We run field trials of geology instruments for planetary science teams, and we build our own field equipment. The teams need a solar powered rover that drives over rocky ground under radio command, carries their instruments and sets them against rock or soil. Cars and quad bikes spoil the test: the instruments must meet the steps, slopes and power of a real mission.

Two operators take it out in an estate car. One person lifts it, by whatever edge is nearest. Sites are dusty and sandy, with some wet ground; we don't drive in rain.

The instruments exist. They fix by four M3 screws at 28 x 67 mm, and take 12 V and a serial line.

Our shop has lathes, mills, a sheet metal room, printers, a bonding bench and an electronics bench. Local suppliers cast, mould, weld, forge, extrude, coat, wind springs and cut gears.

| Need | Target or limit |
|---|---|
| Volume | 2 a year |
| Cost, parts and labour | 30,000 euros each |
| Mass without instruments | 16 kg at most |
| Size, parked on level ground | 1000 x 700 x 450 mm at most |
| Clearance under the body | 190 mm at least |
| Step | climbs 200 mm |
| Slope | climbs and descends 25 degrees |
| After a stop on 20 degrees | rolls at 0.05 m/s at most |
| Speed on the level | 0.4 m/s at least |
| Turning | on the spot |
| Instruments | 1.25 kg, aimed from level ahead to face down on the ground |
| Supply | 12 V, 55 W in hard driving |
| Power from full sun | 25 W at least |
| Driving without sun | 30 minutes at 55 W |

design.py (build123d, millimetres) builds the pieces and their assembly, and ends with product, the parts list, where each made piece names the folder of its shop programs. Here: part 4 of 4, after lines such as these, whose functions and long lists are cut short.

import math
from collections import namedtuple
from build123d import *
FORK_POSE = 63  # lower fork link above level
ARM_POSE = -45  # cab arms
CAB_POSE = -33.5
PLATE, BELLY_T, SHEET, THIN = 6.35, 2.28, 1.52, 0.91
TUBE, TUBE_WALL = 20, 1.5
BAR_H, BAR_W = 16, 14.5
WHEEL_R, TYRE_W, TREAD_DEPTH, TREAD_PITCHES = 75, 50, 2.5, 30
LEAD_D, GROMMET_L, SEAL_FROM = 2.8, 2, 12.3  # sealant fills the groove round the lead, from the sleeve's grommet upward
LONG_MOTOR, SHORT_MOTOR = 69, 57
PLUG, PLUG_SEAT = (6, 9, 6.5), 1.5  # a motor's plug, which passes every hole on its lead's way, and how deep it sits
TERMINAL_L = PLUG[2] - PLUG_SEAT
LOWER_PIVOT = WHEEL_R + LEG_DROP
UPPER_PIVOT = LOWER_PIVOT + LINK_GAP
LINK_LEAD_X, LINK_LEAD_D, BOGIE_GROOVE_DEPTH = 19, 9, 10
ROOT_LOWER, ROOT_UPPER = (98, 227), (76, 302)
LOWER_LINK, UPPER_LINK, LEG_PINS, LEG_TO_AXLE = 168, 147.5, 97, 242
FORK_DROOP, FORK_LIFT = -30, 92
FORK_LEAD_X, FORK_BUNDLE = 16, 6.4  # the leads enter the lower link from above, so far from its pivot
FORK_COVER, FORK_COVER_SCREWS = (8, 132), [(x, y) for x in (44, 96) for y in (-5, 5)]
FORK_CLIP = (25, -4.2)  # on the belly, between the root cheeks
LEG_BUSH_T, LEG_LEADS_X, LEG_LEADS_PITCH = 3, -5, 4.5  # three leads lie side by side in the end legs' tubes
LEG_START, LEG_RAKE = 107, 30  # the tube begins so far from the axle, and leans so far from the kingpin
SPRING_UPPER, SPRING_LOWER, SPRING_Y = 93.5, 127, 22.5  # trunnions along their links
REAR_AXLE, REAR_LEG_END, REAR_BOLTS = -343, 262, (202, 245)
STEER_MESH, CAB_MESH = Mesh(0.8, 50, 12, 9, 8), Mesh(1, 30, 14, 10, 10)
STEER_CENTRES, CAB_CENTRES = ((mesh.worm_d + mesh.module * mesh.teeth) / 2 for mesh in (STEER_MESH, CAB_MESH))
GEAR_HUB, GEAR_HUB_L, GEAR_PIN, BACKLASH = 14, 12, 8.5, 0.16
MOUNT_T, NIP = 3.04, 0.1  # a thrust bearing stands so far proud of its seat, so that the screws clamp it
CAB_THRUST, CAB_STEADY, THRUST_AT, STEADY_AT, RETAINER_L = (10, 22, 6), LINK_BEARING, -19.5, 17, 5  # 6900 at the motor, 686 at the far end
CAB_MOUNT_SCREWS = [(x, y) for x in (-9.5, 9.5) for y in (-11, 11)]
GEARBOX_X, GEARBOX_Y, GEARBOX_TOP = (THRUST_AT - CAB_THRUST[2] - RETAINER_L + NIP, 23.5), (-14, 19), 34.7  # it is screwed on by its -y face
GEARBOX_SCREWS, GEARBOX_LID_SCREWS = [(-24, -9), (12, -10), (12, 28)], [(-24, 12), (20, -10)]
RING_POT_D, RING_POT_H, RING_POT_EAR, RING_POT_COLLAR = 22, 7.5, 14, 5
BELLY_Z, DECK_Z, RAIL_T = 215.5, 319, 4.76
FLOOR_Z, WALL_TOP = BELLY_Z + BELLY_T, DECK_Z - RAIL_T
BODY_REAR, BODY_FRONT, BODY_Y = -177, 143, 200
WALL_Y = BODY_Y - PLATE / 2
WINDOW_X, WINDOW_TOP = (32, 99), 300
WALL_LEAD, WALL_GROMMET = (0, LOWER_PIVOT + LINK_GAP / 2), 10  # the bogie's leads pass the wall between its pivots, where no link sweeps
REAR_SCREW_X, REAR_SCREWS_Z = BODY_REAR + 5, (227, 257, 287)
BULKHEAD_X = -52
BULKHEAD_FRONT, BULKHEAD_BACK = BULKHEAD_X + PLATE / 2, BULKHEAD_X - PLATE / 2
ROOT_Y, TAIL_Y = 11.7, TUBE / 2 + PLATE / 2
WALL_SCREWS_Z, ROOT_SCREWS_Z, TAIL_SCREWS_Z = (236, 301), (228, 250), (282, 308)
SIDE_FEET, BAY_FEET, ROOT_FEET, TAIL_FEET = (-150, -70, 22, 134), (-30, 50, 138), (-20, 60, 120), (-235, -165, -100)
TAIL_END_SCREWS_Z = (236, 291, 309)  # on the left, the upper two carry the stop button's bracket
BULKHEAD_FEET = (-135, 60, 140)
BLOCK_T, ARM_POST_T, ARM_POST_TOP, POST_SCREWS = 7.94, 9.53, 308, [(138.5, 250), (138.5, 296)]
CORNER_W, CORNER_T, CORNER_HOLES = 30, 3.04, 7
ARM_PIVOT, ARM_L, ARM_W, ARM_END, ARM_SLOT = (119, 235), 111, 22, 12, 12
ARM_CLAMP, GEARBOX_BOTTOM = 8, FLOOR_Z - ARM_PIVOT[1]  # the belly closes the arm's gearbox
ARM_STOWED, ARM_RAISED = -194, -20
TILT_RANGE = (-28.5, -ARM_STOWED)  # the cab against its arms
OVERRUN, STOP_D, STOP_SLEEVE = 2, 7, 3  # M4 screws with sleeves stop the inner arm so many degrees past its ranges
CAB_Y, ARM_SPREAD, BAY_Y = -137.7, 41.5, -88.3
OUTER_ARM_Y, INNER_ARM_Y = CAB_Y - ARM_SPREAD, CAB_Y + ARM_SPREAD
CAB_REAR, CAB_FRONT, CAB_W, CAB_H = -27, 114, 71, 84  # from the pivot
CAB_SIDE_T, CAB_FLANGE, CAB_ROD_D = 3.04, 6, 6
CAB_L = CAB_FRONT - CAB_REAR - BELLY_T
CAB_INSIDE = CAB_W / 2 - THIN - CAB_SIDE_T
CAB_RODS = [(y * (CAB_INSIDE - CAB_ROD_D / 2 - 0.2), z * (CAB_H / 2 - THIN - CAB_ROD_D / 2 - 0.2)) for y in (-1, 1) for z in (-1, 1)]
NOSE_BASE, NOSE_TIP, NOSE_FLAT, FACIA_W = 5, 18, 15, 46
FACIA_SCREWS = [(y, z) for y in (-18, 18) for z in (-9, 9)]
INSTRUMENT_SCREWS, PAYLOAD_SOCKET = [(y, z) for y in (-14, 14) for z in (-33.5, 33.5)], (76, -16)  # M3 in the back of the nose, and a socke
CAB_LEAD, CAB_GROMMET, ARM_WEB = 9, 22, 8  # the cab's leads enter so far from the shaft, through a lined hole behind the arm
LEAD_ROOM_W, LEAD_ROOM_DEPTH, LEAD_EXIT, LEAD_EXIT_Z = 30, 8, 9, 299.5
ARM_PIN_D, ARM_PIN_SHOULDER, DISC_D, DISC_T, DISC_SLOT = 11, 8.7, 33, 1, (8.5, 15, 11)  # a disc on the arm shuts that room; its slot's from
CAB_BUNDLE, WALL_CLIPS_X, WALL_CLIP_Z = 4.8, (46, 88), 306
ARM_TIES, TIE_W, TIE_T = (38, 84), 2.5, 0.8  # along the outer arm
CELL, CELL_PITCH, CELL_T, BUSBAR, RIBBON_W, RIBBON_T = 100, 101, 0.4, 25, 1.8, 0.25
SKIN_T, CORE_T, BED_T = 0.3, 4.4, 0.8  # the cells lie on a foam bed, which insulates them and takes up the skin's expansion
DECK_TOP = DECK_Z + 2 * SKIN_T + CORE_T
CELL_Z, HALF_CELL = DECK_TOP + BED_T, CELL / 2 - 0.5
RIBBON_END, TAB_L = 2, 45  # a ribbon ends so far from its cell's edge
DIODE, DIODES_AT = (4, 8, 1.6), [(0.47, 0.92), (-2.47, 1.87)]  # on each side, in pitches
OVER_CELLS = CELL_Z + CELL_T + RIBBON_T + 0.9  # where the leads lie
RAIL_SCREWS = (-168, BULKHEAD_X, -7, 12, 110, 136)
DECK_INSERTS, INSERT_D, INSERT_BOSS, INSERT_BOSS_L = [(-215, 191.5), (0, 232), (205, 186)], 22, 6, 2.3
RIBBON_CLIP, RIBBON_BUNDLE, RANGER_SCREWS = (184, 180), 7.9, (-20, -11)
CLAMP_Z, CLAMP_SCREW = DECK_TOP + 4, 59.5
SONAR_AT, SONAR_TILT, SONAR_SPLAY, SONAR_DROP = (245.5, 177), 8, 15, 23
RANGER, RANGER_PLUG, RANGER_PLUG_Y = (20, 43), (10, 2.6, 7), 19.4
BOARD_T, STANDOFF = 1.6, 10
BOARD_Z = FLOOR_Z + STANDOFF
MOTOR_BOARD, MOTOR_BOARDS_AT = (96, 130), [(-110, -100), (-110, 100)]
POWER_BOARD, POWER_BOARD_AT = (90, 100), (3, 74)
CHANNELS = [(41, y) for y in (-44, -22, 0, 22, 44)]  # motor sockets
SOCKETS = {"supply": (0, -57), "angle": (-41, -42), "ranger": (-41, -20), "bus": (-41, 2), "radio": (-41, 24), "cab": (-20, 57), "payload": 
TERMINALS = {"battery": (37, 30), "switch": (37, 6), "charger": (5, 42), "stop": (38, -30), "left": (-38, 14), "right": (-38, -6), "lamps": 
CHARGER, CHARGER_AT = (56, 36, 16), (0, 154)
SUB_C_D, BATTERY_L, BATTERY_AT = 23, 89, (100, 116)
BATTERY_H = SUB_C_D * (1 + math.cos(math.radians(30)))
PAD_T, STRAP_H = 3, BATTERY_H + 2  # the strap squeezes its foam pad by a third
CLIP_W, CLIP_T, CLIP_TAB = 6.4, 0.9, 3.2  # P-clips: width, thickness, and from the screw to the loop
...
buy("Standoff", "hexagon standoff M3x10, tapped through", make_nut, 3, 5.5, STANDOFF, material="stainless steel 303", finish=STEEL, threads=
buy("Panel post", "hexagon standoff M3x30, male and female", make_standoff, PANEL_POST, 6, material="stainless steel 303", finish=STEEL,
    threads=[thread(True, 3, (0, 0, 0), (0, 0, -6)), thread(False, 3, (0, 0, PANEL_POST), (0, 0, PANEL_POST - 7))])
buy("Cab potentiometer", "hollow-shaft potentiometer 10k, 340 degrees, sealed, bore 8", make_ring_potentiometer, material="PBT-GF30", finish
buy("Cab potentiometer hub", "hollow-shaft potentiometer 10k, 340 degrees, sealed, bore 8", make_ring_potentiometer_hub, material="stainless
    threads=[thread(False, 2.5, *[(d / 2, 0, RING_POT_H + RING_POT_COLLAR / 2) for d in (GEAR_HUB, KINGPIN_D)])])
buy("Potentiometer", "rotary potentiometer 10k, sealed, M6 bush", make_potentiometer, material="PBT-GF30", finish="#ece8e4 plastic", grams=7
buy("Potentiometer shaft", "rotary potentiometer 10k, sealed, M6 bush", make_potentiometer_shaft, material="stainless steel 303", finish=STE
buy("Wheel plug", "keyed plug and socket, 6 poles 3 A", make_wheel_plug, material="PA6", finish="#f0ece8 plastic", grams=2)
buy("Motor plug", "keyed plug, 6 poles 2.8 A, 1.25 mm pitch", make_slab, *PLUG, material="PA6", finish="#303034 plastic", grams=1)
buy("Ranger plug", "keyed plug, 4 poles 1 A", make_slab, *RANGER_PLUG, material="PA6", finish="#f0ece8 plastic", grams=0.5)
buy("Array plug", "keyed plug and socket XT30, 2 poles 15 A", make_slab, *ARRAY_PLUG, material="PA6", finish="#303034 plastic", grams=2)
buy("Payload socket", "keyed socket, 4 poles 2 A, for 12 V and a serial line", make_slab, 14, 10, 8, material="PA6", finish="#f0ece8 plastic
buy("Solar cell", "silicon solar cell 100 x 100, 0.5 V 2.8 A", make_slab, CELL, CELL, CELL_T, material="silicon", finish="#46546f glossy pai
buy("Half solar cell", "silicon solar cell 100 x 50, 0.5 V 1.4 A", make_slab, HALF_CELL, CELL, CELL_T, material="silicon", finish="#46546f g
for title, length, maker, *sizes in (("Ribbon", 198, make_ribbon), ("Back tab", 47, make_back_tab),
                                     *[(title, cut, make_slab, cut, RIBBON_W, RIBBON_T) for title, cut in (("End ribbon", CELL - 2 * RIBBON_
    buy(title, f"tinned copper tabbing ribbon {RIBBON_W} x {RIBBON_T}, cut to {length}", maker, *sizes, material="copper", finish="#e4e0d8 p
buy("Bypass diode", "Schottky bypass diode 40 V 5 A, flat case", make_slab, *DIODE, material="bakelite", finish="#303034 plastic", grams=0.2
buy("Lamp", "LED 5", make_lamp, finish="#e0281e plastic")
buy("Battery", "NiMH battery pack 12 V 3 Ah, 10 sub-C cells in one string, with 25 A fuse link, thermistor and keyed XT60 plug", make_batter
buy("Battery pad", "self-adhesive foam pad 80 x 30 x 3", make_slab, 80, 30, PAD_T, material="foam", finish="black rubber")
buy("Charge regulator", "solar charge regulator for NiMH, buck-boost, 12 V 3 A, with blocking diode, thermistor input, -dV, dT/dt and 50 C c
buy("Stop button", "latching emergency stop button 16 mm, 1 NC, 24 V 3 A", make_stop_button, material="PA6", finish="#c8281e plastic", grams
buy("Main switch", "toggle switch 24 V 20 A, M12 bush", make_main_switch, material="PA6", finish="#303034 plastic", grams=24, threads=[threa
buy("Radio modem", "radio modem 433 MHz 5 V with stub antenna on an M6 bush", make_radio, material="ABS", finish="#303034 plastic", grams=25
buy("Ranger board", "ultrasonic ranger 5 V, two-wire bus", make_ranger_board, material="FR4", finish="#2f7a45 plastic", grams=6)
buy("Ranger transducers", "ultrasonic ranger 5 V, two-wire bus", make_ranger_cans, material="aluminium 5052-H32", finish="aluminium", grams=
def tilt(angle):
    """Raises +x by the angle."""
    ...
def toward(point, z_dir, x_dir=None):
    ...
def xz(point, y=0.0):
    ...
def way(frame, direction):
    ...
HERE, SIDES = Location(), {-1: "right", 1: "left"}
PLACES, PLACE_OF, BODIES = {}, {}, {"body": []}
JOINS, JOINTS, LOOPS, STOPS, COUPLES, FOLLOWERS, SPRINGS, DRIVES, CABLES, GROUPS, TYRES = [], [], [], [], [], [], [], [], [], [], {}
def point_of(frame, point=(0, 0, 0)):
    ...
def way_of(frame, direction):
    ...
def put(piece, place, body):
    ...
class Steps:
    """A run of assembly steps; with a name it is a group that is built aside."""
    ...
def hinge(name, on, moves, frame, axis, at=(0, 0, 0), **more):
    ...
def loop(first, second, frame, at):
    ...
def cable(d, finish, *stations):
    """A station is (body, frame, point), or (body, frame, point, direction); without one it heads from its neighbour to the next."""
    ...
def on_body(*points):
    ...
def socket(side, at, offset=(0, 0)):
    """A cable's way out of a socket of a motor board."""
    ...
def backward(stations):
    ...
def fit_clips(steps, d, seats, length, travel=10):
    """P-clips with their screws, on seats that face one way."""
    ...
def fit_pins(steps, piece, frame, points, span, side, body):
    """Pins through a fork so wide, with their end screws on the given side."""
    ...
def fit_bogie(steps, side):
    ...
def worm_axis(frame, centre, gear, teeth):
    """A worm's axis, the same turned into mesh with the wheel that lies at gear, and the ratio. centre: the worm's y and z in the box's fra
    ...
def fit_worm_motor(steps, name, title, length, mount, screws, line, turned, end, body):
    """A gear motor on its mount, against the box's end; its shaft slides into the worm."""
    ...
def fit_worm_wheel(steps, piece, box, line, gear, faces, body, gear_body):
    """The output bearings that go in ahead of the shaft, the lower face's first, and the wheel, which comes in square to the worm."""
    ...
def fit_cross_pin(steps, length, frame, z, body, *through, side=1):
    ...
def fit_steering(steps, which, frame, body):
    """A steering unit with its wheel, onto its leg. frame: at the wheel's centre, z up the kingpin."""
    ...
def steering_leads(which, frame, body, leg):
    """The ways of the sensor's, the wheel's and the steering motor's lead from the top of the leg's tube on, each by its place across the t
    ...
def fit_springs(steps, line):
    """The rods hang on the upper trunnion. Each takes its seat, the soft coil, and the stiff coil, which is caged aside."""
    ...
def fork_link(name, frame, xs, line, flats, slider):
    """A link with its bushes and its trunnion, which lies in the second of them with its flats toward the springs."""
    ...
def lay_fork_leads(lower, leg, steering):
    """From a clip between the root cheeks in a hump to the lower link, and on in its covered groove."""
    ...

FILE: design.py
def fit_fork(steps):
    upper_angle, leg_angle = fork_angles(FORK_POSE)
    lower, upper = Pos(xz(ROOT_LOWER)) * tilt(FORK_POSE), Pos(xz(ROOT_UPPER)) * tilt(upper_angle)
    axle = Pos(xz(polar(-LEG_TO_AXLE, leg_angle, polar(LOWER_LINK, FORK_POSE, ROOT_LOWER))))
    leg, steering = axle * tilt(leg_angle - 90), axle * tilt(leg_angle - 90 - LEG_RAKE)
    high, low = (xz(at) for at in trunnions(FORK_POSE))
    line = toward(high, low - high, Y)  # z along the spring rods, x to the left
    fork, _ = fork_link("upper fork link", upper, (0, SPRING_UPPER, UPPER_LINK), line, Z, "spring rods")
    fit_springs(fork, line)
    part, link = fork_link("lower fork link", lower, (0, SPRING_LOWER, LOWER_LINK), line, -Z, "spring slider")
    part.fit("Fork grommet", lower * Pos(FORK_LEAD_X, 0, BOGIE_GROOVE_DEPTH - BAR_H / 2), "lower fork link", Z, 8, (link, "press"))
    part.fit("Link cover", lower * Pos(0, 0, -BAR_H / 2 - THIN), "lower fork link", -Z, 5)
    part.screws("Pan", 2, 6, lower, [(x, y, -BAR_H / 2 - THIN) for x, y in FORK_COVER_SCREWS], -Z, "lower fork link")
    fork.take(part, line, Z, 52)
    tube = fork.fit("Fork leg", leg * Rot(0, 0, 180), "fork leg", -X, 25)
    fit_pins(fork, "Pivot pin", leg, [(0, 0, LEG_TO_AXLE), (0, 0, LEG_TO_AXLE + LEG_PINS)], TUBE, -1, "fork leg")
    fork.fit("Leg bush", leg * Pos(0, 0, LEG_START), "fork leg", -Z, 5, (tube, "glue"))
    hinge("fork", "body", "lower fork link", lower, -Y, range=[FORK_DROOP - FORK_POSE, FORK_LIFT - FORK_POSE], holds_by="load", lifted=True)
    hinge("upper fork link", "body", "upper fork link", upper, -Y)
    hinge("fork leg", "lower fork link", "fork leg", lower, -Y, (LOWER_LINK, 0, 0))
    loop("fork leg", "upper fork link", upper, (UPPER_LINK, 0, 0))
    hinge("spring rods", "upper fork link", "spring rods", HERE, -Y, high)
    JOINTS.append({"name": "spring slider", "type": "slide", "on": "spring rods", "moves": "spring slider", "at": point_of(HERE, low), "axis": way_of(line, Z)})
    loop("spring slider", "lower fork link", HERE, low)
    fit_steering(fork, "front", steering, "fork leg")
    steps.fit("Standoff", Pos(*FORK_CLIP, FLOOR_Z), "body", Z, 105)
    steps.screws("Button", 3, 6, HERE, [(*FORK_CLIP, BELLY_Z)], -Z, "body")
    fit_clips(steps, FORK_BUNDLE, [Pos(*FORK_CLIP, FLOOR_Z + STANDOFF)], 6, 95)
    steps.take(fork, HERE, X, 90)
    pins = fit_pins(steps, "Root pin", HERE, [xz(at) for at in (ROOT_LOWER, ROOT_UPPER, STOP_PIN)], 2 * ROOT_Y + PLATE, -1, "body")
    STOPS.extend({"joint": "fork", "at": end - FORK_POSE, "between": [link, stop]} for end, stop in ((FORK_DROOP, tube), (FORK_LIFT, pins[2])))
    lay_fork_leads(lower, leg, steering)


def fit_rear_leg(steps):
    frame = Pos(REAR_AXLE, 0, WHEEL_R)
    leg = frame * Rot(0, 0, 180) * tilt(LEG_RAKE)
    tail = Steps("rear leg")
    tube = tail.fit("Rear leg", leg, "body")
    tail.fit("Leg bush", leg * Pos(0, 0, LEG_START), "body", -Z, 5, (tube, "glue"))
    fit_steering(tail, "rear", frame, "body")
    steps.take(tail, HERE, -X, 70)
    steps.screws("Cap", 4, 40, HERE, [xz(at, -TAIL_Y - PLATE / 2) for at in REAR_BOLTS_AT], -Y, "body")
    steps.fit_all("Lock nut M4", [toward(xz(at, TAIL_Y + PLATE / 2), Y) for at in REAR_BOLTS_AT], "body", Z, 10)
    starts = {-1: socket(-1, SOCKETS["angle"]), 0: socket(-1, CHANNELS[3]), 1: socket(-1, CHANNELS[4])}
    for n, lead in steering_leads("rear", frame, "body", leg).items():
        y = n * LEG_LEADS_PITCH
        cable(2 if n < 0 else LEAD_D, "#e8e0d8 plastic" if n < 0 else "black rubber", *starts[n], *on_body((-125, -45, 280 + y), (-150, -13, 288 + y), (-178, y, 299), (-198, y, 307, -X)),
              ("body", leg, (LEG_LEADS_X, -y, REAR_LEG_END - 2), -Z), *lead)


def cab_drive(name, frame, gear, shaft, fixed, turning):
    """A cab gearbox with its motor, output shaft and potentiometer. gear: the wheel's place, with z toward the face that the box is screwed on by."""
    line, turned, ratio = worm_axis(frame, (0, CAB_CENTRES), gear, CAB_MESH.teeth)
    rotor, end, back = name + " worm", GEARBOX_X[0] - NIP, THRUST_AT - CAB_THRUST[2]
    spindle = Steps(rotor)
    worm_copy = spindle.fit("Cab worm", turned, rotor)
    for title, at, side in (("Cab steady bearing", STEADY_AT, Z), ("Cab worm bearing", back, -Z)):
        rings = spindle.bring([put(f"{title} {ring} ring", line * Pos(0, 0, at), body) for ring, body in (("inner", rotor), ("outer", fixed))], line, side, 12)
        JOINS.append([rings[0], worm_copy, "press"])
    spindle.fit("Worm circlip", line * Pos(0, 0, back - 1.05), rotor, -Z, 6, (worm_copy, "snap"))
    unit = Steps(name + " drive")
    box = unit.fit("Cab gearbox", frame, fixed)
    unit.take(spindle, line, -Z, 58)
    unit.fit("Worm retainer", line * Pos(0, 0, end), fixed, -Z, 8)
    motor = fit_worm_motor(unit, name, "Drive motor", LONG_MOTOR, "Cab motor mount", CAB_MOUNT_SCREWS, line, turned, end, fixed)
    wheel = fit_worm_wheel(unit, "Cab worm wheel", box, line, gear, (-GEARBOX_Y[1], -GEARBOX_Y[0]), fixed, turning)
    shaft = unit.fit(shaft, gear, turning, Z, 85)
    fit_cross_pin(unit, 14, gear, -GEAR_PIN, turning, wheel, shaft, side=-1)
    unit.fit("E-clip 6", gear * Pos(0, 0, -GEARBOX_Y[1] - 0.85), turning, -X, 40, (shaft, "snap"))
    seat = frame * toward((0, GEARBOX_Y[1], 0), Y, -X)
    unit.bring([put("Cab potentiometer", seat, fixed), put("Cab potentiometer hub", seat, turning)], seat, Z, 50)
    unit.screws("Button", 2.5, 6, seat, [(x, 0, 2) for x in (-RING_POT_EAR, RING_POT_EAR)], Z, fixed)
    unit.fit(screw("Set", 2.5, 3), seat * toward((GEAR_HUB / 2, 0, RING_POT_H + RING_POT_COLLAR / 2), X), turning, Z, 6)
    COUPLES.append({"follows": rotor, "drive": name, "ratio": ratio, "between": [worm_copy, wheel]})
    DRIVES.append({"joint": name, "by": motor, "rated": 4.5, "peak": 8, "speed": 12})
    return unit, shaft


def lay_cab_leads(arm, cab):
    """The arm's motor and potentiometer; then the leads of the tilt motor, the tilt potentiometer and the payload: along the right wall, down the arm post's room,
    round the arm's pin, through the disc into the outer arm's opening, and loosely round the cab's shaft."""
    terminal, sensor, middle = NIP + MOUNT_T + LONG_MOTOR + TERMINAL_L / 2 - GEARBOX_X[0], GEARBOX_Y[1] + RING_POT_H / 2, TILT_GEAR_Y - CAB_Y
    cable(2.8, "black rubber", *socket(1, CHANNELS[2]), *on_body((BULKHEAD_X, 80, 262), (-12, 30, 261), (4, 0, 257, -Y), (ARM_PIVOT[0] - terminal, ARM_GEAR_Y + PLUG[1] / 2, ARM_PIVOT[1] + CAB_CENTRES, -Y)))
    cable(2, "#e8e0d8 plastic", *socket(1, SOCKETS["cab"]), *on_body(
        (-95, 120, 268), (BULKHEAD_X, 86, 265), (-6, 40, 268), (14, 0, 270, -Y), (62, -38, 271), (105, -47, 270), (ARM_PIVOT[0], ARM_GEAR_Y + sensor, ARM_PIVOT[1] + RING_POT_EAR, -Z)))
    ends = [[(25, -14, 0), (46, 2, 2), (80, middle, 3, X), (terminal - 10, middle, 4, X), (terminal, middle, CAB_CENTRES - PLUG[0] / 2, Z)],
            [(22, -19, 6), (12, -12, 25), (0, middle - sensor, RING_POT_EAR, -Z)],
            [(27, -20, -2), (42, -2, -6), (52, 20, -12), (PAYLOAD_SOCKET[0] - 7, CAB_INSIDE - 4, PAYLOAD_SOCKET[1], X)]]
    wall, (ring, over), drum = PLATE - BODY_Y, clip_loop(CAB_BUNDLE), ARM_PIN_D / 2 + 2.5
    for k, d, start, end in zip((-1, 0, 1), (2.2, 1.6, 2), (CHANNELS[2], SOCKETS["cab"], SOCKETS["payload"]), ends):
        w, (u, v), level = 2.2 * k, ((0, 1.1), (-1.1, -0.7), (1.1, -0.7))[k], wall + LEAD_ROOM_DEPTH / 2 + 2.1 * k  # its place side by side, in the bundle, and in the room
        on_arm = lambda x, y, z, *direction: ("cab arms", arm, (x, y, z), *direction)
        cable(d, "#605848 plastic", *socket(-1, start),
              *on_body((-76, -150, 274 + w), (BULKHEAD_X, -170, 284 + w), (-10, -186 + w / 2, 292 + v),
                       *[(x, wall + over - u, WALL_CLIP_Z - ring + v, X) for x in (WALL_CLIPS_X[0] - CLIP_W, WALL_CLIPS_X[1] + CLIP_W / 2)], (WINDOW_X[1] + 5, level, LEAD_EXIT_Z, X),
                       (ARM_PIVOT[0] + 6, level, LEAD_EXIT_Z - 20, -Z), (ARM_PIVOT[0] - drum, level, ARM_PIVOT[1] + 15, (-0.35, 0, -1))),
              on_arm(-2, level, -drum, (1, 0, -0.27)), on_arm(sum(DISC_SLOT[:2]) / 2, OUTER_ARM_Y - PLATE / 2 - DISC_T / 2, -w - 1.5, (0.55, 0.7, 0.45)),
              *[on_arm(x, OUTER_ARM_Y + u, ARM_SLOT / 2 - 1.8 - v, X) for x in (ARM_TIES[0] - 8, ARM_TIES[1] + TIE_W / 2)], on_arm(ARM_L - CAB_LEAD - 2.5, OUTER_ARM_Y + 1.5, w + 0.3, (1, 1, -0.1)),
              *[on_arm(ARM_L - CAB_LEAD + 0.3 * abs(k), CAB_Y - CAB_INSIDE + y, w, Y) for y in (-CAB_SIDE_T, 1)],
              *[("cab", cab, (x, y - w, z)) for x, y, z in ((-14, -21, -7), (-3, -20, -19), (15, -19, -14))], *[("cab", cab, at[:3], *at[3:]) for at in end])


def fit_cab(steps):
    """The bay wall, with the arms' drive, both arms and the cab."""
    pivot = Pos(xz(ARM_PIVOT))
    arm, wrist = pivot * tilt(ARM_POSE), polar(ARM_L, ARM_POSE, ARM_PIVOT)
    cab = Pos(xz(wrist, CAB_Y)) * tilt(CAB_POSE)
    arm_gear, tilt_gear = (toward(xz(at, y), facing, way(arm, Z)) for at, y, facing in ((ARM_PIVOT, ARM_GEAR_Y, -Y), (wrist, TILT_GEAR_Y, Y)))
    box, outside = cab * Pos(0, TILT_GEAR_Y - CAB_Y, 0) * Rot(0, 0, 180), CAB_INSIDE + CAB_SIDE_T
    arm_drive, arm_shaft = cab_drive("cab arm", pivot * Pos(0, ARM_GEAR_Y, 0), arm_gear, "Arm shaft", "body", "cab arms")
    shell, cab_shaft = cab_drive("cab tilt", box, tilt_gear, "Cab shaft", "cab", "cab arms")
    shell.fit("Gearbox lid", box * Pos(0, 0, GEARBOX_BOTTOM - THIN), "cab", -Z, 5)
    shell.screws("Button", 3, 6, box, [(x, y, GEARBOX_BOTTOM - THIN) for x, y in GEARBOX_LID_SCREWS], -Z, "cab")
    inner = Steps("inner cab side")
    sides = [inner.fit("Inner cab side", cab * Pos(0, CAB_INSIDE + CAB_SIDE_T / 2, 0), "cab")]
    inner.fit_all("Stop sleeve", [cab * toward(xz(at, outside), Y) for at in TILT_STOPS], "cab", Z, 5)
    tilt_stops = inner.screws("Cap", 4, 12, cab, [xz(at, outside + STOP_SLEEVE) for at in TILT_STOPS], Y, "cab")
    inner.fit_all("Lock nut M4", [cab * toward(xz(at, CAB_INSIDE), -Y) for at in TILT_STOPS], "cab", Z, 10)
    inner.fit("Payload socket", cab * toward(xz(PAYLOAD_SOCKET, CAB_INSIDE), -Y, X), "cab", Z, 10, (sides[0], "glue"))
    shell.take(inner, cab, Y, 20)
    shell.screws("Countersunk", 3, 8, cab, [(-x, outside, z) for x, z in GEARBOX_SCREWS], Y, "cab")
    sides.append(shell.fit("Outer cab side", cab * Pos(0, -CAB_INSIDE - CAB_SIDE_T / 2, 0), "cab", -Y, 15))
    shell.fit("Cab grommet", cab * toward((0, -CAB_INSIDE, 0), -Y), "cab", Z, 15, (sides[1], "glue"))
    frame = Steps("cab frame")
    frame.fit("Cab nose", cab * Pos(CAB_FRONT, 0, 0), "cab")
    frame.fit_all("Cab rod", [cab * toward((CAB_FRONT, y, z), -X) for y, z in CAB_RODS], "cab", Z, 10)
    frame.screws("Cap", 3, 8, cab, [(CAB_FRONT + 2.5, y, z) for y, z in CAB_RODS], X, "cab")
    frame.fit("Cab facia", cab * toward((CAB_FRONT + NOSE_TIP, 0, 0), X, Z), "cab", Z, 15)
    frame.screws("Button", 2.5, 5, cab, [(CAB_FRONT + NOSE_TIP + THIN, y, z) for y, z in FACIA_SCREWS], X, "cab")
    shell.take(frame, cab, X, 145)
    for turn in (0, 180):
        cover = shell.fit("Cab cover", cab * Rot(turn, 0, 0) * Pos(CAB_FRONT - CAB_L / 2, 0, CAB_H / 2) * Rot(0, 0, 90), "cab", Z, 10)
        JOINS.extend([cover, side, "glue"] for side in sides)
    shell.fit("Cab end", cab * toward((CAB_REAR, 0, 0), X, Y), "cab", -Z, 5)
    shell.screws("Button", 3, 8, cab, [(CAB_REAR, y, z) for y, z in CAB_RODS], -X, "cab")
    arms = {}
    for y, side in ((INNER_ARM_Y, 1), (OUTER_ARM_Y, -1)):
        arms[side] = shell.fit("Cab arm", arm * Pos(0, y, 0), "cab arms", Y * side, 10)
        fit_cross_pin(shell, 20, tilt_gear, y - TILT_GEAR_Y, "cab arms", arms[side], cab_shaft)
        shell.screws("Button", 2.5, 16, arm, [(ARM_L + ARM_CLAMP, y, ARM_W / 2)], Z, "cab arms")
    face = arm * toward((0, OUTER_ARM_Y - PLATE / 2, 0), -Y, X)
    shell.fit("Lead disc", face, "cab arms", Z, 5, (arms[-1], "glue"))
    shell.fit("Bush", face * Pos(0, 0, DISC_T), "cab arms", Z, 10, (arms[-1], "press"))
    for x in ARM_TIES:
        shell.form("Cable tie", arm * Pos(x, OUTER_ARM_Y, 0), "cab arms", "tied", (arms[-1], "tie"))
    bay = Steps("cab bay")
    bay.fit("Bay wall", Pos(0, BAY_Y, 0), "body")
    bay.take(arm_drive, HERE, Y, 20)
    bay.screws("Countersunk", 3, 12, pivot, [xz(at, BAY_Y - PLATE / 2) for at in GEARBOX_SCREWS], -Y, "body")
    bay.fit_all("Stop sleeve", [pivot * toward(xz(at, BAY_Y - PLATE / 2), -Y) for at in ARM_STOPS], "body", Z, 5)
    arm_stops = bay.screws("Cap", 4, 8, pivot, [xz(at, BAY_Y - PLATE / 2 - STOP_SLEEVE) for at in ARM_STOPS], -Y, "body")
    bay.take(shell, HERE, -Y, 12)
    fit_cross_pin(bay, 20, arm_gear, ARM_GEAR_Y - INNER_ARM_Y, "cab arms", arms[1], arm_shaft)
    steps.take(bay, HERE, Z, 290)
    for name, on, moves, frame, pose, ends, stops in (("cab arm", "body", "cab arms", arm * Pos(0, INNER_ARM_Y, 0), ARM_POSE, (ARM_STOWED, ARM_RAISED), arm_stops),
                                                      ("cab tilt", "cab arms", "cab", cab, CAB_POSE - ARM_POSE, TILT_RANGE, tilt_stops)):
        hinge(name, on, moves, frame, -Y, range=[end - pose for end in ends])
        STOPS.extend({"joint": name, "at": end - pose + side * OVERRUN, "between": [arms[1], stop]} for side, end, stop in zip(SIDES, ends, stops))
    lay_cab_leads(arm, cab)
    return cab


def fit_electrics(steps):
    steps.fit_all("Standoff", [Pos(x, y, FLOOR_Z) for x, y in BOARD_POSTS + BATTERY_STOPS], "body")
    steps.screws("Button", 3, 6, HERE, [(x, y, BELLY_Z) for x, y in BOARD_POSTS + BATTERY_STOPS], -Z, "body")
    steps.fit_all("Motor board", [Pos(x, y, BOARD_Z) for x, y in MOTOR_BOARDS_AT], "body", Z, 100)
    steps.fit("Power board", Pos(*POWER_BOARD_AT, BOARD_Z), "body", Z, 100)
    steps.screws("Button", 3, 6, HERE, [(x, y, BOARD_Z + BOARD_T) for x, y in BOARD_POSTS], Z, "body")
    steps.fit("Charge regulator", Pos(*CHARGER_AT, FLOOR_Z), "body", Z, 105)
    steps.screws("Button", 3, 10, HERE, [(x, y, BELLY_Z) for x, y in CHARGER_SCREWS], -Z, "body")
    steps.fit_all("Lock nut M3", [Pos(x, y, FLOOR_Z + 2) for x, y in CHARGER_SCREWS], "body", Z, 10)
    steps.fit("Battery", Pos(*BATTERY_AT, FLOOR_Z), "body", Z, 105)
    strap, foot = Steps("battery strap"), Pos(*BATTERY_AT, FLOOR_Z) * Rot(0, 0, 90)
    hat = strap.fit("Battery strap", foot, "body")
    strap.fit("Battery pad", foot * Pos(0, 0, STRAP_H - PAD_T), "body", -Z, 65, (hat, "glue"))
    steps.take(strap, HERE, Z, 105)
    steps.screws("Button", 3, 8, HERE, [(x, y, BELLY_Z) for x, y in STRAP_SCREWS], -Z, "body")
    steps.fit_all("Lock nut M3", [Pos(x, y, FLOOR_Z + THIN) for x, y in STRAP_SCREWS], "body", Z, 10)


def fit_tail_wall(steps, side):
    frame, hand = toward((0, 0, (FLOOR_Z + WALL_TOP) / 2), Y * side, X), SIDES[side]
    outside = frame * toward(xz(polar(-SHEET / 2, TAIL_HEADING + 90, polar(RADIO_AT, TAIL_HEADING, TAIL_WALL.line[1]))), xz(polar(1, TAIL_HEADING - 90)), Y)
    wall = Steps(hand + " tail wall")
    wall.fit(hand.capitalize() + " tail wall", frame, "body")
    if side > 0:
        wall.fit("Radio modem", outside * Pos(0, 0, -SHEET), "body", -Z, 55)
        wall.fit(panel_nut(6, 0.75, 9, 2), outside, "body", Z, 50)
    steps.take(wall, HERE, Z, 105)
    steps.screws("Button", 3, 12, HERE, [(REAR_SCREW_X, side * BODY_Y, z) for z in REAR_SCREWS_Z], Y * side, "body")
    steps.fit_all("Nut M3 with thread lock", [toward((REAR_SCREW_X, side * (BODY_Y - PLATE - SHEET), z), -Y * side) for z in REAR_SCREWS_Z], "body", Z, 8)
    steps.screws("Button", 3, 6, HERE, [(TAIL_SCREW_X, side * TAIL_OUTSIDE, z) for z in TAIL_END_SCREWS_Z[:2 - side]], Y * side, "body")


def fit_controls(steps):
    """The stop button behind the deck, and the main switch, lamps and array plug beside the fork."""
    stop, seat = Steps("stop button"), toward(xz(STOP_AT), -X, Y)
    stop.fit("Stop bracket", toward((0, 0, STOP_AT[1]), Y, X), "body")
    stop.fit("Stop button", seat, "body", Z, 30)
    stop.fit(panel_nut(STOP_BUSH, 1, 20, 3), seat * Pos(0, 0, -STOP_BRACKET_T - 3), "body", -Z, 26)
    steps.take(stop, HERE, Z, 40)
    steps.screws("Button", 3, 10, HERE, [(TAIL_SCREW_X, TAIL_OUTSIDE + STOP_BRACKET_T, z) for z in TAIL_END_SCREWS_Z[1:]], Y, "body")
    panel, behind = Steps("switch panel"), lambda y, z=0: toward((PANEL_X[1] - SHEET, y, PANEL_Z + z), X, Y)
    plate = panel.fit("Switch panel", toward((0, 0, PANEL_Z), Y, X), "body")
    for y, z in LAMPS:
        panel.fit("Lamp", behind(y, z) * Pos(0, 0, -1), "body", -Z, 10, (plate, "glue"))
    panel.fit("Main switch", behind(SWITCH_Y), "body", -Z, 30)
    panel.fit(panel_nut(SWITCH_BUSH, 0.75, 14, 2.5), behind(SWITCH_Y) * Pos(0, 0, SHEET), "body", Z, 26)
    panel.fit("Array plug", toward((ARRAY_PLUG_X, PANEL_Y, PANEL_Z), -Y, Z), "body", Z, 8, (plate, "glue"))  # plug and socket are drawn mated, as one
    steps.fit_all("Panel post", [toward((x, PANEL_Y - PANEL_POST, PANEL_Z), Y) for x in PANEL_SCREWS], "body", Z, 8)
    steps.then(Z * 40)
    steps.take(panel, HERE, Z, 30)
    steps.screws("Button", 3, 6, HERE, [(x, PANEL_Y + SHEET, PANEL_Z) for x in PANEL_SCREWS], Y, "body")


def fit_cells(deck, bed):
    """Each run of cells is laid from its plus end: back tabs, then cell and ribbons in turn. A run is its y and its cells' x, in pitches, and its heading."""
    runs = []
    for side in SIDES:
        for y, xs, forward in ((0.5, (-3, -2, -1, 0), -side), (1.5, (-3, -2, -1, 0, 1), side), (1.5, (2,), side), (2.5, (-2,), -side), (2.5, (0,), -side)):
            runs.append((side * y, xs[::forward], 90 - 90 * forward))
    place = lambda x, y, turn: Pos(x * CELL_PITCH, y * CELL_PITCH, CELL_Z) * Rot(0, 0, turn)
    pairs = lambda frames, x, z=0.0: [frame * Pos(x, side * BUSBAR, z) for frame in frames for side in SIDES]

    def lay(piece, frames, under):
        cells = deck.fit_all(piece, frames, "body", Z, 5)
        JOINS.extend([cell, bed, "glue"] for cell in cells)
        JOINS.extend([strip, cell, "solder"] for cell, strips in zip(cells, under) for strip in strips)
        return cells

    def tab(piece, places, cells=()):
        strips = deck.fit_all(piece, places, "body", Z, 5)
        JOINS.extend([strip, cell, "solder"] for k, cell in enumerate(cells) for strip in strips[2 * k:2 * k + 2])
        return list(zip(strips[::2], strips[1::2]))

    halves = [place(x, side * y, 90) for side in SIDES for x, y in ((-1, 2.75), (1, 2.75), (1, 0.75), (2, 0.75))]
    tab("Short ribbon", pairs(halves, RIBBON_END / 2, CELL_T), lay("Half solar cell", halves, tab("Back tab", pairs(halves, -HALF_CELL / 2))))
    rows = [[place(x, y, turn) for x in xs] for y, xs, turn in runs]
    tails, last = tab("Back tab", pairs([row[0] for row in rows], -CELL / 2)), []
    while rows:
        laid = list(zip(rows, lay("Solar cell", [row[0] for row in rows], tails)))
        last += [(row[0], cell) for row, cell in laid if len(row) == 1]
        going = [(row, cell) for row, cell in laid if len(row) > 1]
        tails = going and tab("Ribbon", pairs([row[0] for row, _ in going], 0), [cell for _, cell in going])
        rows = [row[1:] for row, _ in going]
    tab("End ribbon", pairs([frame for frame, _ in last], 0, CELL_T), [cell for _, cell in last])
    for side in SIDES:
        for x, y in DIODES_AT:
            cell = min(BODIES["body"], key=lambda name: (PLACE_OF[name].position - Vector(x, side * y) * CELL_PITCH).length if name.startswith("Solar cell") else math.inf)
            deck.fit("Bypass diode", place(x, side * y, 0) * Pos(0, 0, CELL_T), "body", Z, 5, (cell, "glue"))

def fit_rail(steps, side):
    """A deck rail with its ranger, whose ribbon cable runs aft beside it."""
    hand, (ring, over) = SIDES[side], clip_loop(RIBBON_BUNDLE)
    rail = Steps(hand + " rail")
    rail.fit(hand.capitalize() + " deck rail", Pos(0, 0, WALL_TOP), "body")
    corner = Pos(SONAR_AT[0], side * SONAR_AT[1], WALL_TOP) * Rot(0, 0, side * SONAR_SPLAY)
    bracket = rail.fit("Ranger bracket", corner, "body", -Z, 5)
    rail.screws("Button", 3, 6, corner, [(x, 0, -SHEET) for x in RANGER_SCREWS], -Z, "body")
    face = corner * toward(xz(polar(SHEET / 2, -SONAR_TILT, polar(SONAR_DROP, -90 - SONAR_TILT, SONAR_BRACKET.line[1]))), xz(polar(1, -SONAR_TILT)), xz(polar(1, 90 - SONAR_TILT)))
    seat = face * Rot(0, 0, 90 - 90 * side)  # the socket lies inboard
    board, cans = rail.bring([put("Ranger board", seat, "body"), put("Ranger transducers", face * Pos(0, 0, BOARD_T), "body")], face, Z, 8)
    JOINS.extend(([cans, board, "solder"], [board, bracket, "glue"]))  # glued with insulating tape
    rail.fit("Ranger plug", seat * Pos(0, RANGER_PLUG_Y, -RANGER_PLUG[2]), "body", -Z, 8, (board, "press"))
    fit_clips(rail, RIBBON_BUNDLE, [toward((RIBBON_CLIP[0], side * RIBBON_CLIP[1], WALL_TOP), -Z, X * side)], 6)
    steps.take(rail, HERE, Z, 20)
    steps.screws("Countersunk", 3, 10, HERE, [(x, side * WALL_Y, DECK_Z) for x in RAIL_SCREWS], Z, "body")
    for k in (-3, -1, 1, 3):  # four cores
        dz, y, z = 0.9 * k, 164 if side > 0 else -178, WALL_TOP - over  # the left one passes inside the corner post
        cable(1.7, "#b4b0b4 plastic", ("body", face, (dz, side * RANGER_PLUG_Y, -RANGER_PLUG[2]), -Z), *on_body(
            (214, side * 158, 299 + dz), *[(RIBBON_CLIP[0] + x * CLIP_W / 2, side * (RIBBON_CLIP[1] - ring), z + dz, -X) for x in (1, -1)], (150, y, z + dz, -X), (50, y, z + dz, -X), (-10, y, z - 2 + dz, -X),
            (BULKHEAD_X, y - 2 * side, 302 + dz, -X), (-115, y - 14 * side, 294 + dz), (-146, side * 136, 270 + dz)), *backward(socket(side, SOCKETS["ranger"], (0, 1.25 * k))))


def fit_deck(steps):
    deck, holds = Steps("deck"), [(x, side * y) for x, y in DECK_INSERTS for side in SIDES]
    bottom = deck.fit("Bottom skin", Pos(0, 0, DECK_Z), "body")
    core = deck.fit("Deck core", Pos(0, 0, DECK_Z + SKIN_T), "body", Z, 5, (bottom, "glue"))
    inserts = deck.fit_all("Deck insert", [Pos(x, y, DECK_Z + SKIN_T) for x, y in holds], "body", Z, 10)
    top = deck.fit("Top skin", Pos(0, 0, DECK_TOP - SKIN_T), "body", Z, 5, (core, "glue"))
    JOINS.extend([insert, layer, "glue"] for insert in inserts for layer in (bottom, top))
    fit_cells(deck, deck.fit("Cell bed", Pos(0, 0, DECK_TOP), "body", Z, 5, (top, "glue")))
    for side in SIDES:
        fit_rail(steps, side)
    steps.take(deck, HERE, Z, 250)
    steps.screws("Button", 3, 8, HERE, [(x, y, WALL_TOP) for x, y in holds], -Z, "body")
    steps.fit("Deck clamp", Pos(0, 0, CLAMP_Z), "body", Z, 15)
    steps.screws("Cap", 3, 6, HERE, [(CLAMP_SCREW, y, CLAMP_Z + SHEET) for y in (-ROOT_Y, ROOT_Y)], Z, "body")


def lay_power_cables():
    red, black, blue = "#c0283a plastic", "black plastic", "#3c64a8 plastic"
    flank, shoulder = polar(SUB_C_D / 2, 135, (BATTERY_AT[0] - SUB_C_D / 2, FLOOR_Z + BATTERY_H - SUB_C_D / 2))  # where the leads leave the pack

    def terminal(name, u=0.0, v=0.0):
        x, y = POWER_BOARD_AT[0] + TERMINALS[name][0] + u, POWER_BOARD_AT[1] + TERMINALS[name][1] + v
        return on_body((x, y, BOARD_Z + BOARD_T + 8, Z), (x, y, BOARD_Z + 20, Z))

    for pole, colour in ((1, red), (-1, black)):
        y, plug = 2 * pole, (ARRAY_PLUG_X + 2.5 * pole, PANEL_Y - ARRAY_PLUG[2] / 2)
        cable(3.4, colour, *terminal("battery", v=-3.6 * pole), *on_body((58, 110 - 1.5 * y, 267), (flank, BATTERY_AT[1] - y, shoulder, X - Z)))
        cable(3.4, red, *terminal("switch", v=3.6 * pole), *on_body((62, 81 + 2 * y, 284), (110, SWITCH_Y + 2 * y, 297), *[(PANEL_X[1] - SHEET - reach, SWITCH_Y + 2 * y, PANEL_Z, X) for reach in (36, 22)]))
        cable(2, colour, *terminal("charger", u=2 - y), *on_body((14 - y, 131, 260), (20 - y, CHARGER_AT[1] - 8, FLOOR_Z + CHARGER[2], -Z)))
        cable(1.6, blue, *terminal("stop", v=y), *on_body((20, 50 + y, 286), (BULKHEAD_X, 44 + y, 298), (-140, 22, 299 + y / 2), (-172, 7, 305 + y / 2), (-205, 7, 315 + y / 2, -X), (-240, 6, 313 + y / 2),
                                                        *[(STOP_AT[0] + reach, 2 * y, STOP_AT[1], -X) for reach in (48, 26)]))
        # the array's two poles come down at the left of the fork's notch, to their plug
        start = [(CELL_PITCH / 2, 66, OVER_CELLS, X)] if pole > 0 else [(47, y, OVER_CELLS, Y) for y in (-CELL_PITCH / 2 - BUSBAR, 46)]
        cable(1.6, colour, *on_body(*start, (66, 58 + y, OVER_CELLS, X), (84, 49, OVER_CELLS + 1), (104, 45.5 + y / 2, 323, X), (plug[0] - 9, plug[1] + y / 2 + 1, 323 + y / 2, X), (*plug, PANEL_Z + ARRAY_PLUG[0] / 2, -Z)))
        cable(1.6, colour, *on_body((*plug, PANEL_Z - ARRAY_PLUG[0] / 2, -Z), (plug[0] - 8, 58, 285), (100, 112 + y, 288), (20, 156 + y, 276), (-20 + y, CHARGER_AT[1] + 8, FLOOR_Z + CHARGER[2], -Z)))
    cable(1.6, blue, *terminal("charger", u=-4), *on_body((8, 131, 260), (14, CHARGER_AT[1] - 8, FLOOR_Z + CHARGER[2], -Z)))  # for the sun lamp
    for y, d, colour in ((6, 2.6, red), (2, 2.6, black), (-2, 1.6, blue), (-6, 1.6, blue)):  # motor rail, ground, logic rail and stop line
        cable(d, colour, *terminal("left", v=y), *on_body((-41, 76 + y, 280), (BULKHEAD_X - 8, 62 + y, 285), (-95, 42 + y, 272)), *backward(socket(1, SOCKETS["supply"], (-y, 0))))
        cable(d, colour, *terminal("right", v=y), *on_body((-40, 50 + y, 274), (BULKHEAD_X - 8, 34 + y, 281), (-100 - y, 0, 286, -Y), (-108 - y, -125, 284, -Y)), *backward(socket(-1, SOCKETS["supply"], (-y, 0))))
    for k, (y, z) in enumerate(LAMPS):  # a pair to each lamp
        cable(1.6, black, *terminal("lamps", u=2.5 * k - 3.75), *on_body((10, 100 + 2 * k, 280), (70, 64 + 2 * k, 294), *[(PANEL_X[1] - SHEET - reach, y, PANEL_Z + z, X) for reach in (30, 5)]))
    cable(2, blue, *on_body((flank, BATTERY_AT[1] + 20, shoulder, Z - X), (48, 150, 262), (20, CHARGER_AT[1] + 8, FLOOR_Z + CHARGER[2], -Z)))  # the thermistor's pair
    cable(3, "#b4b0b4 plastic", *socket(1, SOCKETS["bus"]), *on_body((-150, 70, 266, -Y), (-140, 0, 262, -Y), (-150, -65, 262, -Y)), *backward(socket(-1, SOCKETS["bus"])))
    radio = PLACE_OF["Radio modem-1"]
    cable(3, "#b4b0b4 plastic", *socket(1, SOCKETS["radio"]), *on_body((-166, 104, 264)), ("body", radio, (0, 0, -24), Z), ("body", radio, (0, 0, -11), Z))


def jumper(d, colour, *points):
    """A lead that is bonded to the deck, through points that are given in cell pitches, with its corners rounded."""
    turns = [Vector(x * CELL_PITCH, y * CELL_PITCH, OVER_CELLS + 0.1) for x, y in points]
    stations = []
    for k, (a, b) in enumerate(zip(turns, turns[1:])):
        run = (b - a).normalized()
        stations += [(*(a + run * (4 * d * (k > 0))), run), (*(b - run * (4 * d * (k < len(turns) - 2))), run)]
    cable(d, colour, *on_body(*stations))


def lay_array():
    """28 cells in series, two halves side by side counting as one: from the plus lead aft along the left inner row, forward along the
    middle row by way of the halves at the notch, aft along the outer row, across the deck, and back the same way on the right.
    The leads are insulated, and bared only where they are soldered. Four diodes bridge cells 1 to 8, 9 to 14, 15 to 20 and 21 to 28."""
    red, blue, white = "#c0283a plastic", "#3c64a8 plastic", "#e4e0d8 plastic"
    (near_x, near_y), (far_x, far_y), lug = *DIODES_AT, DIODE[1] / 2 / CELL_PITCH
    for s in SIDES:
        jumper(1.2, white, (-3.49, 0.25 * s), (-3.49, 1.75 * s))  # inner row to middle row
        for x, end in ((1.48, 0.51), (1.51, 0.99)):  # middle row to the halves at the notch, and back
            jumper(2, red, (x, 1.75 * s), (x, end * s))
            jumper(1.2, white, (0.75, end * s), (2.25, end * s))
        jumper(1.2, white, (2.49, 1.25 * s), (2.49, 1.98 * s), (0.46, 1.98 * s), (0.46, 2.51 * s), (-1.25, 2.51 * s))  # middle row to the outer halves
        jumper(1.2, white, (0.46, 2.51 * s), (1.25, 2.51 * s))
        jumper(1.2, white, (1.25, 2.99 * s), (-1.25, 2.99 * s))  # these to the first whole cell
        jumper(1.2, white, (0.49, 2.25 * s), (0.49, 2.99 * s))
        jumper(2, red if s > 0 else blue, (-0.49, 2.75 * s), (-0.49, 2.25 * s))  # and that to the second, past the leg's slot
        jumper(1.2, blue, (-0.49, 2.45 * s), (-1.49, 2.45 * s))
        jumper(1.2, blue, (-1.49, 2.25 * s), (-1.49, 2.75 * s))
        jumper(1.2, white, (0.49, 0.25 * s), (0.49, (near_y - lug) * s))  # the string's end to the first diode
        jumper(1.2, white, (near_x, (near_y + lug) * s), (near_x, 1.96 * s), (far_x + 0.06, 1.96 * s), (far_x, (far_y + lug) * s))  # that to the middle row's ribbons and the second diode
    jumper(2, red, (-2.5, 2.75), (-2.5, -2.75))
    jumper(2, red, (far_x, far_y - lug), (far_x, lug - far_y))  # beside the crossing lead, and joined to it


def lay_out():
    """The whole rover, in the order of its assembly."""
    steps = Steps()
    from_below = lambda places: steps.screws("Button", 3, 8, HERE, [(x, y, BELLY_Z) for x, y in places], -Z, "body")
    steps.fit("Belly plate", Pos(0, 0, BELLY_Z), "body")
    steps.fit("Bulkhead", Pos(BULKHEAD_X, 0, 0) * Rot(0, 0, 90), "body")
    from_below((BULKHEAD_X, y) for y in BULKHEAD_FEET)
    for piece, y, feet_at, heights, face in (("Root cheek", ROOT_Y, ROOT_FEET, ROOT_SCREWS_Z, -1), ("Tail cheek", TAIL_Y, TAIL_FEET, TAIL_SCREWS_Z, 1)):
        steps.fit_all(piece, [Pos(0, side * y, 0) for side in SIDES], "body", Z, 105)
        from_below((x, side * y) for x in feet_at for side in SIDES)
        steps.screws("Cap", 3, 12, HERE, [(BULKHEAD_X + face * PLATE / 2, side * y, z) for side in SIDES for z in heights], X * face, "body")
    fit_fork(steps)
    fit_rear_leg(steps)
    cab = fit_cab(steps)
    from_below([(x, BAY_Y) for x in BAY_FEET] + GEARBOX_FEET)
    steps.screws("Cap", 3, 12, HERE, [(BULKHEAD_BACK, BAY_Y, z) for z in WALL_SCREWS_Z], -X, "body")
    for side, hand in SIDES.items():
        wall = Steps(hand + " wall")
        wall.fit(hand.capitalize() + " wall", Pos(0, side * WALL_Y, 0), "body")
        wall.fit("Wall grommet", toward(xz(WALL_LEAD, side * (BODY_Y - PLATE)), Y * side), "body", Z, 10)
        bogie = fit_bogie(wall, side)
        if side < 0:
            wall.fit("Arm post", Pos(0, -BODY_Y + PLATE + ARM_POST_T / 2, 0), "body", Y, 5)
            wall.screws("Button", 3, 12, HERE, [xz(at, -BODY_Y) for at in POST_SCREWS], -Y, "body")
            fit_clips(wall, CAB_BUNDLE, [toward((x, PLATE - BODY_Y, WALL_CLIP_Z), Y, X) for x in WALL_CLIPS_X], 8)
            wall.fit("Arm pin", toward(xz(ARM_PIVOT, PLATE - BODY_Y), Y), "body", Z, 20)
            wall.screws("Button", 4, 12, HERE, [xz(ARM_PIVOT, -BODY_Y)], -Y, "body")
        steps.take(wall, HERE, Y * side, 25)
        from_below((x, side * WALL_Y) for x in SIDE_FEET)
        steps.screws("Button", 3, 12, HERE, [(BULKHEAD_X, side * BODY_Y, z) for z in WALL_SCREWS_Z], Y * side, "body")
        if side > 0:
            steps.fit("Corner post", Pos(BODY_FRONT + CORNER_T / 2, 0, 0) * Rot(0, 0, 90), "body", -Y, 5)
            steps.screws("Button", 3, 8, HERE, [(BODY_FRONT + CORNER_T, WALL_Y, z) for z in WALL_SCREWS_Z], X, "body")
        fit_tail_wall(steps, side)
        steps.take(bogie, HERE, Y * side, 25)
        steps.screws("Button", 4, 6, HERE, [(0, side * (BODY_Y + AXLE_END), z) for z in (LOWER_PIVOT, UPPER_PIVOT)], Y * side, "body")
    fit_electrics(steps)
    fit_controls(steps)
    fit_deck(steps)
    lay_power_cables()
    lay_array()
    return GROUPS + steps.steps, cab


def copies(name):
    maker, sizes = MAKERS[name]
    shape = maker(*sizes)
    return [place * shape for place in PLACES[name]]


if __name__ == "__main__":
    order, cab = lay_out()
    assembly = Compound(children=[
        *copies("Rim"),  # Rim
        *copies("Hub cap"),  # Hub cap
        *copies("Motor sleeve"),  # Motor sleeve
        *copies("Wheel spacer"),  # Wheel spacer
        *copies("Hub clamp"),  # Hub clamp
        *copies("Wheel arm"),  # Wheel arm
        *copies("Bogie link"),  # Bogie link
        *copies("Bogie leg"),  # Bogie leg
        *copies("Link spacer"),  # Link spacer
        *copies("Lower fork link"),  # Lower fork link
        *copies("Upper fork link"),  # Upper fork link
        *copies("Fork leg"),  # Fork leg
        *copies("Rear leg"),  # Rear leg
        *copies("Steering box"),  # Steering box
        *copies("Steering yoke"),  # Steering yoke
        *copies("Steering neck"),  # Steering neck
        *copies("Neck strap"),  # Neck strap
        *copies("Motor mount"),  # Motor mount
        *copies("Cab motor mount"),  # Cab motor mount
        *copies("Worm retainer"),  # Worm retainer
        *copies("Cab gearbox"),  # Cab gearbox
        *copies("Belly plate"),  # Belly plate
        *copies("Right wall"),  # Right wall
        *copies("Left wall"),  # Left wall
        *copies("Bulkhead"),  # Bulkhead
        *copies("Bay wall"),  # Bay wall
        *copies("Root cheek"),  # Root cheek
        *copies("Tail cheek"),  # Tail cheek
        *copies("Pivot block"),  # Pivot block
        *copies("Arm post"),  # Arm post
        *copies("Corner post"),  # Corner post
        *copies("Deck insert"),  # Deck insert
        *copies("Cab arm"),  # Cab arm
        *copies("Inner cab side"),  # Inner cab side
        *copies("Outer cab side"),  # Outer cab side
        *copies("Cab rod"),  # Cab rod
        *copies("Cab end"),  # Cab end
        *copies("Cab nose"),  # Cab nose
        *copies("Sensor bracket"),  # Sensor bracket
        *copies("Left tail wall"),  # Left tail wall
        *copies("Right tail wall"),  # Right tail wall
        *copies("Cab cover"),  # Cab cover
        *copies("Ranger bracket"),  # Ranger bracket
        *copies("Gearbox lid"),  # Gearbox lid
        *copies("Stop bracket"),  # Stop bracket
        *copies("Dust shield"),  # Dust shield
        *copies("Hub cover"),  # Hub cover
        *copies("Arm cover"),  # Arm cover
        *copies("Deck clamp"),  # Deck clamp
        *copies("Battery strap"),  # Battery strap
        *copies("Switch panel"),  # Switch panel
        *copies("Name plate"),  # Name plate
        *copies("Cab facia"),  # Cab facia
        *copies("Top skin"),  # Top skin
        *copies("Bottom skin"),  # Bottom skin
        *copies("Pivot pin"),  # Pivot pin
        *copies("Arm pin"),  # Arm pin
        *copies("Stop post"),  # Stop post
        *copies("Root pin"),  # Root pin
        *copies("Trunnion"),  # Trunnion
        *copies("Bogie axle"),  # Bogie axle
        *copies("Kingpin"),  # Kingpin
        *copies("Arm shaft"),  # Arm shaft
        *copies("Cab shaft"),  # Cab shaft
        *copies("Steering worm"),  # Steering worm
        *copies("Cab worm"),  # Cab worm
        *copies("Steering worm cap"),  # Steering worm cap
        *copies("Spring rod"),  # Spring rod
        *copies("Helper spring"),  # Helper spring
        *copies("Spring seat"),  # Spring seat
        *copies("Spring spacer"),  # Spring spacer
        *copies("Motor board"),  # Motor board
        *copies("Power board"),  # Power board
        *copies("Deck core"),  # Deck core
        *copies("Cell bed"),  # Cell bed
        *copies("Drive flange"),  # Drive flange
        *copies("Fork spring"),  # Fork spring
        *copies("Left deck rail"),  # Left deck rail
        *copies("Right deck rail"),  # Right deck rail
        *copies("Lead guard"),  # Lead guard
        *copies("Link cover"),  # Link cover
        *copies("Lead disc"),  # Lead disc
        *copies("Leg bush"),  # Leg bush
        *copies("Spring stem"),  # Spring stem
        *copies("Wheel bearing inner ring"),  # Wheel bearing inner ring
        *copies("Wheel bearing outer ring"),  # Wheel bearing outer ring
        *copies("Link bearing inner ring"),  # Link bearing inner ring
        *copies("Link bearing outer ring"),  # Link bearing outer ring
        *copies("Steering worm bearing inner ring"),  # Steering worm bearing inner ring
        *copies("Steering worm bearing outer ring"),  # Steering worm bearing outer ring
        *copies("Steering steady bearing inner ring"),  # Steering steady bearing inner ring
        *copies("Steering steady bearing outer ring"),  # Steering steady bearing outer ring
        *copies("Cab worm bearing inner ring"),  # Cab worm bearing inner ring
        *copies("Cab worm bearing outer ring"),  # Cab worm bearing outer ring
        *copies("Cab steady bearing inner ring"),  # Cab steady bearing inner ring
        *copies("Cab steady bearing outer ring"),  # Cab steady bearing outer ring
        *copies("Output bearing inner ring"),  # Output bearing inner ring
        *copies("Output bearing outer ring"),  # Output bearing outer ring
        *copies("Drive motor"),  # Drive motor
        *copies("Drive motor shaft"),  # Drive motor shaft
        *copies("Steering motor"),  # Steering motor
        *copies("Steering motor shaft"),  # Steering motor shaft
        *copies("Steering worm wheel"),  # Steering worm wheel
        *copies("Cab worm wheel"),  # Cab worm wheel
        *copies("Tyre"),  # Tyre
        *copies("Circlip"),  # Circlip
        *copies("Worm circlip"),  # Worm circlip
        *copies("E-clip 5"),  # E-clip 5
        *copies("E-clip 6"),  # E-clip 6
        *copies("Spring pin 3x14"),  # Spring pin 3x14
        *copies("Spring pin 3x20"),  # Spring pin 3x20
        *copies("Washer M3"),  # Washer M3
        *copies("Nut M3 with thread lock"),  # Nut M3 with thread lock
        *copies("Lock nut M3"),  # Lock nut M3
        *copies("Lock nut M4"),  # Lock nut M4
        *copies("Mount screw M2x8 with thread lock"),  # Mount screw M2x8 with thread lock
        *copies("Black pan screw M2x6 with thread lock"),  # Black pan screw M2x6 with thread lock
        *copies("Stop sleeve"),  # Stop sleeve
        *copies("Bush"),  # Bush
        *copies("Buffer"),  # Buffer
        *copies("Wall grommet"),  # Wall grommet
        *copies("Cab grommet"),  # Cab grommet
        *copies("Link grommet"),  # Link grommet
        *copies("Hub grommet"),  # Hub grommet
        *copies("Fork grommet"),  # Fork grommet
        *copies("Hub seal"),  # Hub seal
        *copies("Arm seal"),  # Arm seal
        *copies("Guard seal"),  # Guard seal
        *copies("Cable clip 4.8"),  # Cable clip 4.8
        *copies("Cable clip 6.4"),  # Cable clip 6.4
        *copies("Cable clip 7.9"),  # Cable clip 7.9
        *copies("Cable tie"),  # Cable tie
        *copies("Standoff"),  # Standoff
        *copies("Panel post"),  # Panel post
        *copies("Cab potentiometer"),  # Cab potentiometer
        *copies("Cab potentiometer hub"),  # Cab potentiometer hub
        *copies("Potentiometer"),  # Potentiometer
        *copies("Potentiometer shaft"),  # Potentiometer shaft
        *copies("Wheel plug"),  # Wheel plug
        *copies("Motor plug"),  # Motor plug
        *copies("Ranger plug"),  # Ranger plug
        *copies("Array plug"),  # Array plug
        *copies("Payload socket"),  # Payload socket
        *copies("Solar cell"),  # Solar cell
        *copies("Half solar cell"),  # Half solar cell
        *copies("Ribbon"),  # Ribbon
        *copies("Back tab"),  # Back tab
        *copies("End ribbon"),  # End ribbon
        *copies("Short ribbon"),  # Short ribbon
        *copies("Bypass diode"),  # Bypass diode
        *copies("Lamp"),  # Lamp
        *copies("Battery"),  # Battery
        *copies("Battery pad"),  # Battery pad
        *copies("Charge regulator"),  # Charge regulator
        *copies("Stop button"),  # Stop button
        *copies("Main switch"),  # Main switch
        *copies("Radio modem"),  # Radio modem
        *copies("Ranger board"),  # Ranger board
        *copies("Ranger transducers"),  # Ranger transducers
        *copies("Button screw M3x8 with thread lock"),  # Button screw M3x8 with thread lock
        *copies("Cap screw M3x12 with thread lock"),  # Cap screw M3x12 with thread lock
        *copies("Button screw M4x6 with thread lock"),  # Button screw M4x6 with thread lock
        *copies("Button screw M3x6 with thread lock"),  # Button screw M3x6 with thread lock
        *copies("Button screw M2.5x6 with thread lock"),  # Button screw M2.5x6 with thread lock
        *copies("Cap screw M3x8 with thread lock"),  # Cap screw M3x8 with thread lock
        *copies("Cap screw M3x6 with thread lock"),  # Cap screw M3x6 with thread lock
        *copies("Panel nut M6"),  # Panel nut M6
        *copies("Set screw M2.5x3 with thread lock"),  # Set screw M2.5x3 with thread lock
        *copies("Cap screw M4x10 with thread lock"),  # Cap screw M4x10 with thread lock
        *copies("Cap screw M2x8 with thread lock"),  # Cap screw M2x8 with thread lock
        *copies("Set screw M4x8 with thread lock"),  # Set screw M4x8 with thread lock
        *copies("Countersunk screw M2.5x16 with thread lock"),  # Countersunk screw M2.5x16 with thread lock
        *copies("Pan screw M2x6 with thread lock"),  # Pan screw M2x6 with thread lock
        *copies("Button screw M3x30 with thread lock"),  # Button screw M3x30 with thread lock
        *copies("Cap screw M4x40 with thread lock"),  # Cap screw M4x40 with thread lock
        *copies("Cap screw M4x12 with thread lock"),  # Cap screw M4x12 with thread lock
        *copies("Countersunk screw M3x8 with thread lock"),  # Countersunk screw M3x8 with thread lock
        *copies("Button screw M2.5x5 with thread lock"),  # Button screw M2.5x5 with thread lock
        *copies("Button screw M2.5x16 with thread lock"),  # Button screw M2.5x16 with thread lock
        *copies("Countersunk screw M3x12 with thread lock"),  # Countersunk screw M3x12 with thread lock
        *copies("Cap screw M4x8 with thread lock"),  # Cap screw M4x8 with thread lock
        *copies("Button screw M4x12 with thread lock"),  # Button screw M4x12 with thread lock
        *copies("Button screw M3x12 with thread lock"),  # Button screw M3x12 with thread lock
        *copies("Button screw M3x10 with thread lock"),  # Button screw M3x10 with thread lock
        *copies("Panel nut M16"),  # Panel nut M16
        *copies("Panel nut M12"),  # Panel nut M12
        *copies("Cap screw M2.5x6 with thread lock"),  # Cap screw M2.5x6 with thread lock
        *copies("Cap screw M3x10 with thread lock"),  # Cap screw M3x10 with thread lock
        *copies("Set screw M3x5 with thread lock"),  # Set screw M3x5 with thread lock
        *copies("Countersunk screw M3x10 with thread lock"),  # Countersunk screw M3x10 with thread lock
    ])

    floor_wheels = ("rear wheel", "right rear wheel", "left rear wheel", "left front wheel")
    product = {
        "name": "SOLERO solar powered planetary rover",
        "yearly": 2,
        "pieces": PIECES,
        "bodies": BODIES,
        "joins": JOINS,
        "joints": JOINTS,
        "stops": STOPS,
        "loops": LOOPS,
        "couples": COUPLES,
        "followers": FOLLOWERS,
        "springs": SPRINGS,
        "drives": DRIVES,
        "tools": [{"on": "Cab nose-1", "at": point_of(cab, (CAB_FRONT + NOSE_TIP, 0, 0)), "payload_kg": 1.25}],
        "rolls": {"along": [1, 0, 0], "wheels": [[name, TYRES[name]] for name in floor_wheels]},
        # Array, 14 V 2.2 A: two leads, by way of a plug, to the charge regulator, which meets the one string of cells through fuses only, and has its thermistor.
        # Battery rail, 12 V, 18.6 A with all ten bridges at their limits, fused at 20 A: battery, fuse, main switch, then the 30 A stop relay.
        # Logic rail, 12 V 2 A: from the main switch through a resettable fuse and a diode, so controllers, sensors and radio outlive a stop.
        # Stop line, 12 V 0.25 A: from the logic rail through the stop button to the coils of the stop relay and of the brake relays on both motor boards.
        # It drops on a stop, with the main switch off, and on a flat or reversed battery. Each brake relay then shorts its winding, and on 20 degrees the rover only creeps, at 0.02 m/s.
        # Motor rail, 12 V: from the stop relay to both motor boards, 9.3 A each. The controllers see it fail, and drive again only on a new command.
        # Each motor board makes 5 V 0.5 A for its controller, encoders, potentiometers and ranger, and has five bridges limited to 2 A (the third to 0.8 A, the fourth to 2.5 A).
        # Right board: right rear wheel, right front wheel, cab tilt, rear wheel, rear steering; rear and tilt potentiometers, right ranger; payload, 12 V 0.75 A and a serial line.
        # Left board: front wheel, front steering, cab arm, left front wheel, left rear wheel; front and arm potentiometers, left ranger, radio modem.
        # A motor's cable has six cores, two for the winding and four for its encoder, and a plug at each end. A two-wire bus joins the boards. The worms need no brakes.
        # The leads pass split bushes, and are held by clips, ties, covers and sealant. They have a bow, a loose turn or a shut-in coil at each joint.
        "cables": CABLES,
        "order": order,
        "show": [
            {"move": {"cab arm": -120, "cab tilt": 140}, "seconds": 1.5},
            {"move": {"roll": -200, "front wheel": -153, "right front wheel": -153, "fork": -52, "right bogie": -10}, "seconds": 1.5},
            {"move": {"front steering": 90, "rear steering": -90}, "seconds": 1},
            {"move": {"front steering": 0, "rear steering": 0}, "seconds": 0.7},
            {"move": {"roll": 0, "front wheel": 0, "right front wheel": 0, "fork": 0, "right bogie": 0}, "seconds": 1.5},
            {"move": {"cab arm": 0, "cab tilt": 0}, "seconds": 1.3},
        ],
        "tolerances": {"together": [["Root cheek", "Root cheek"]]},
        "spec": {"grams": 12700, "volts": 12, "watts": 55, "use": "outdoor"},
    }
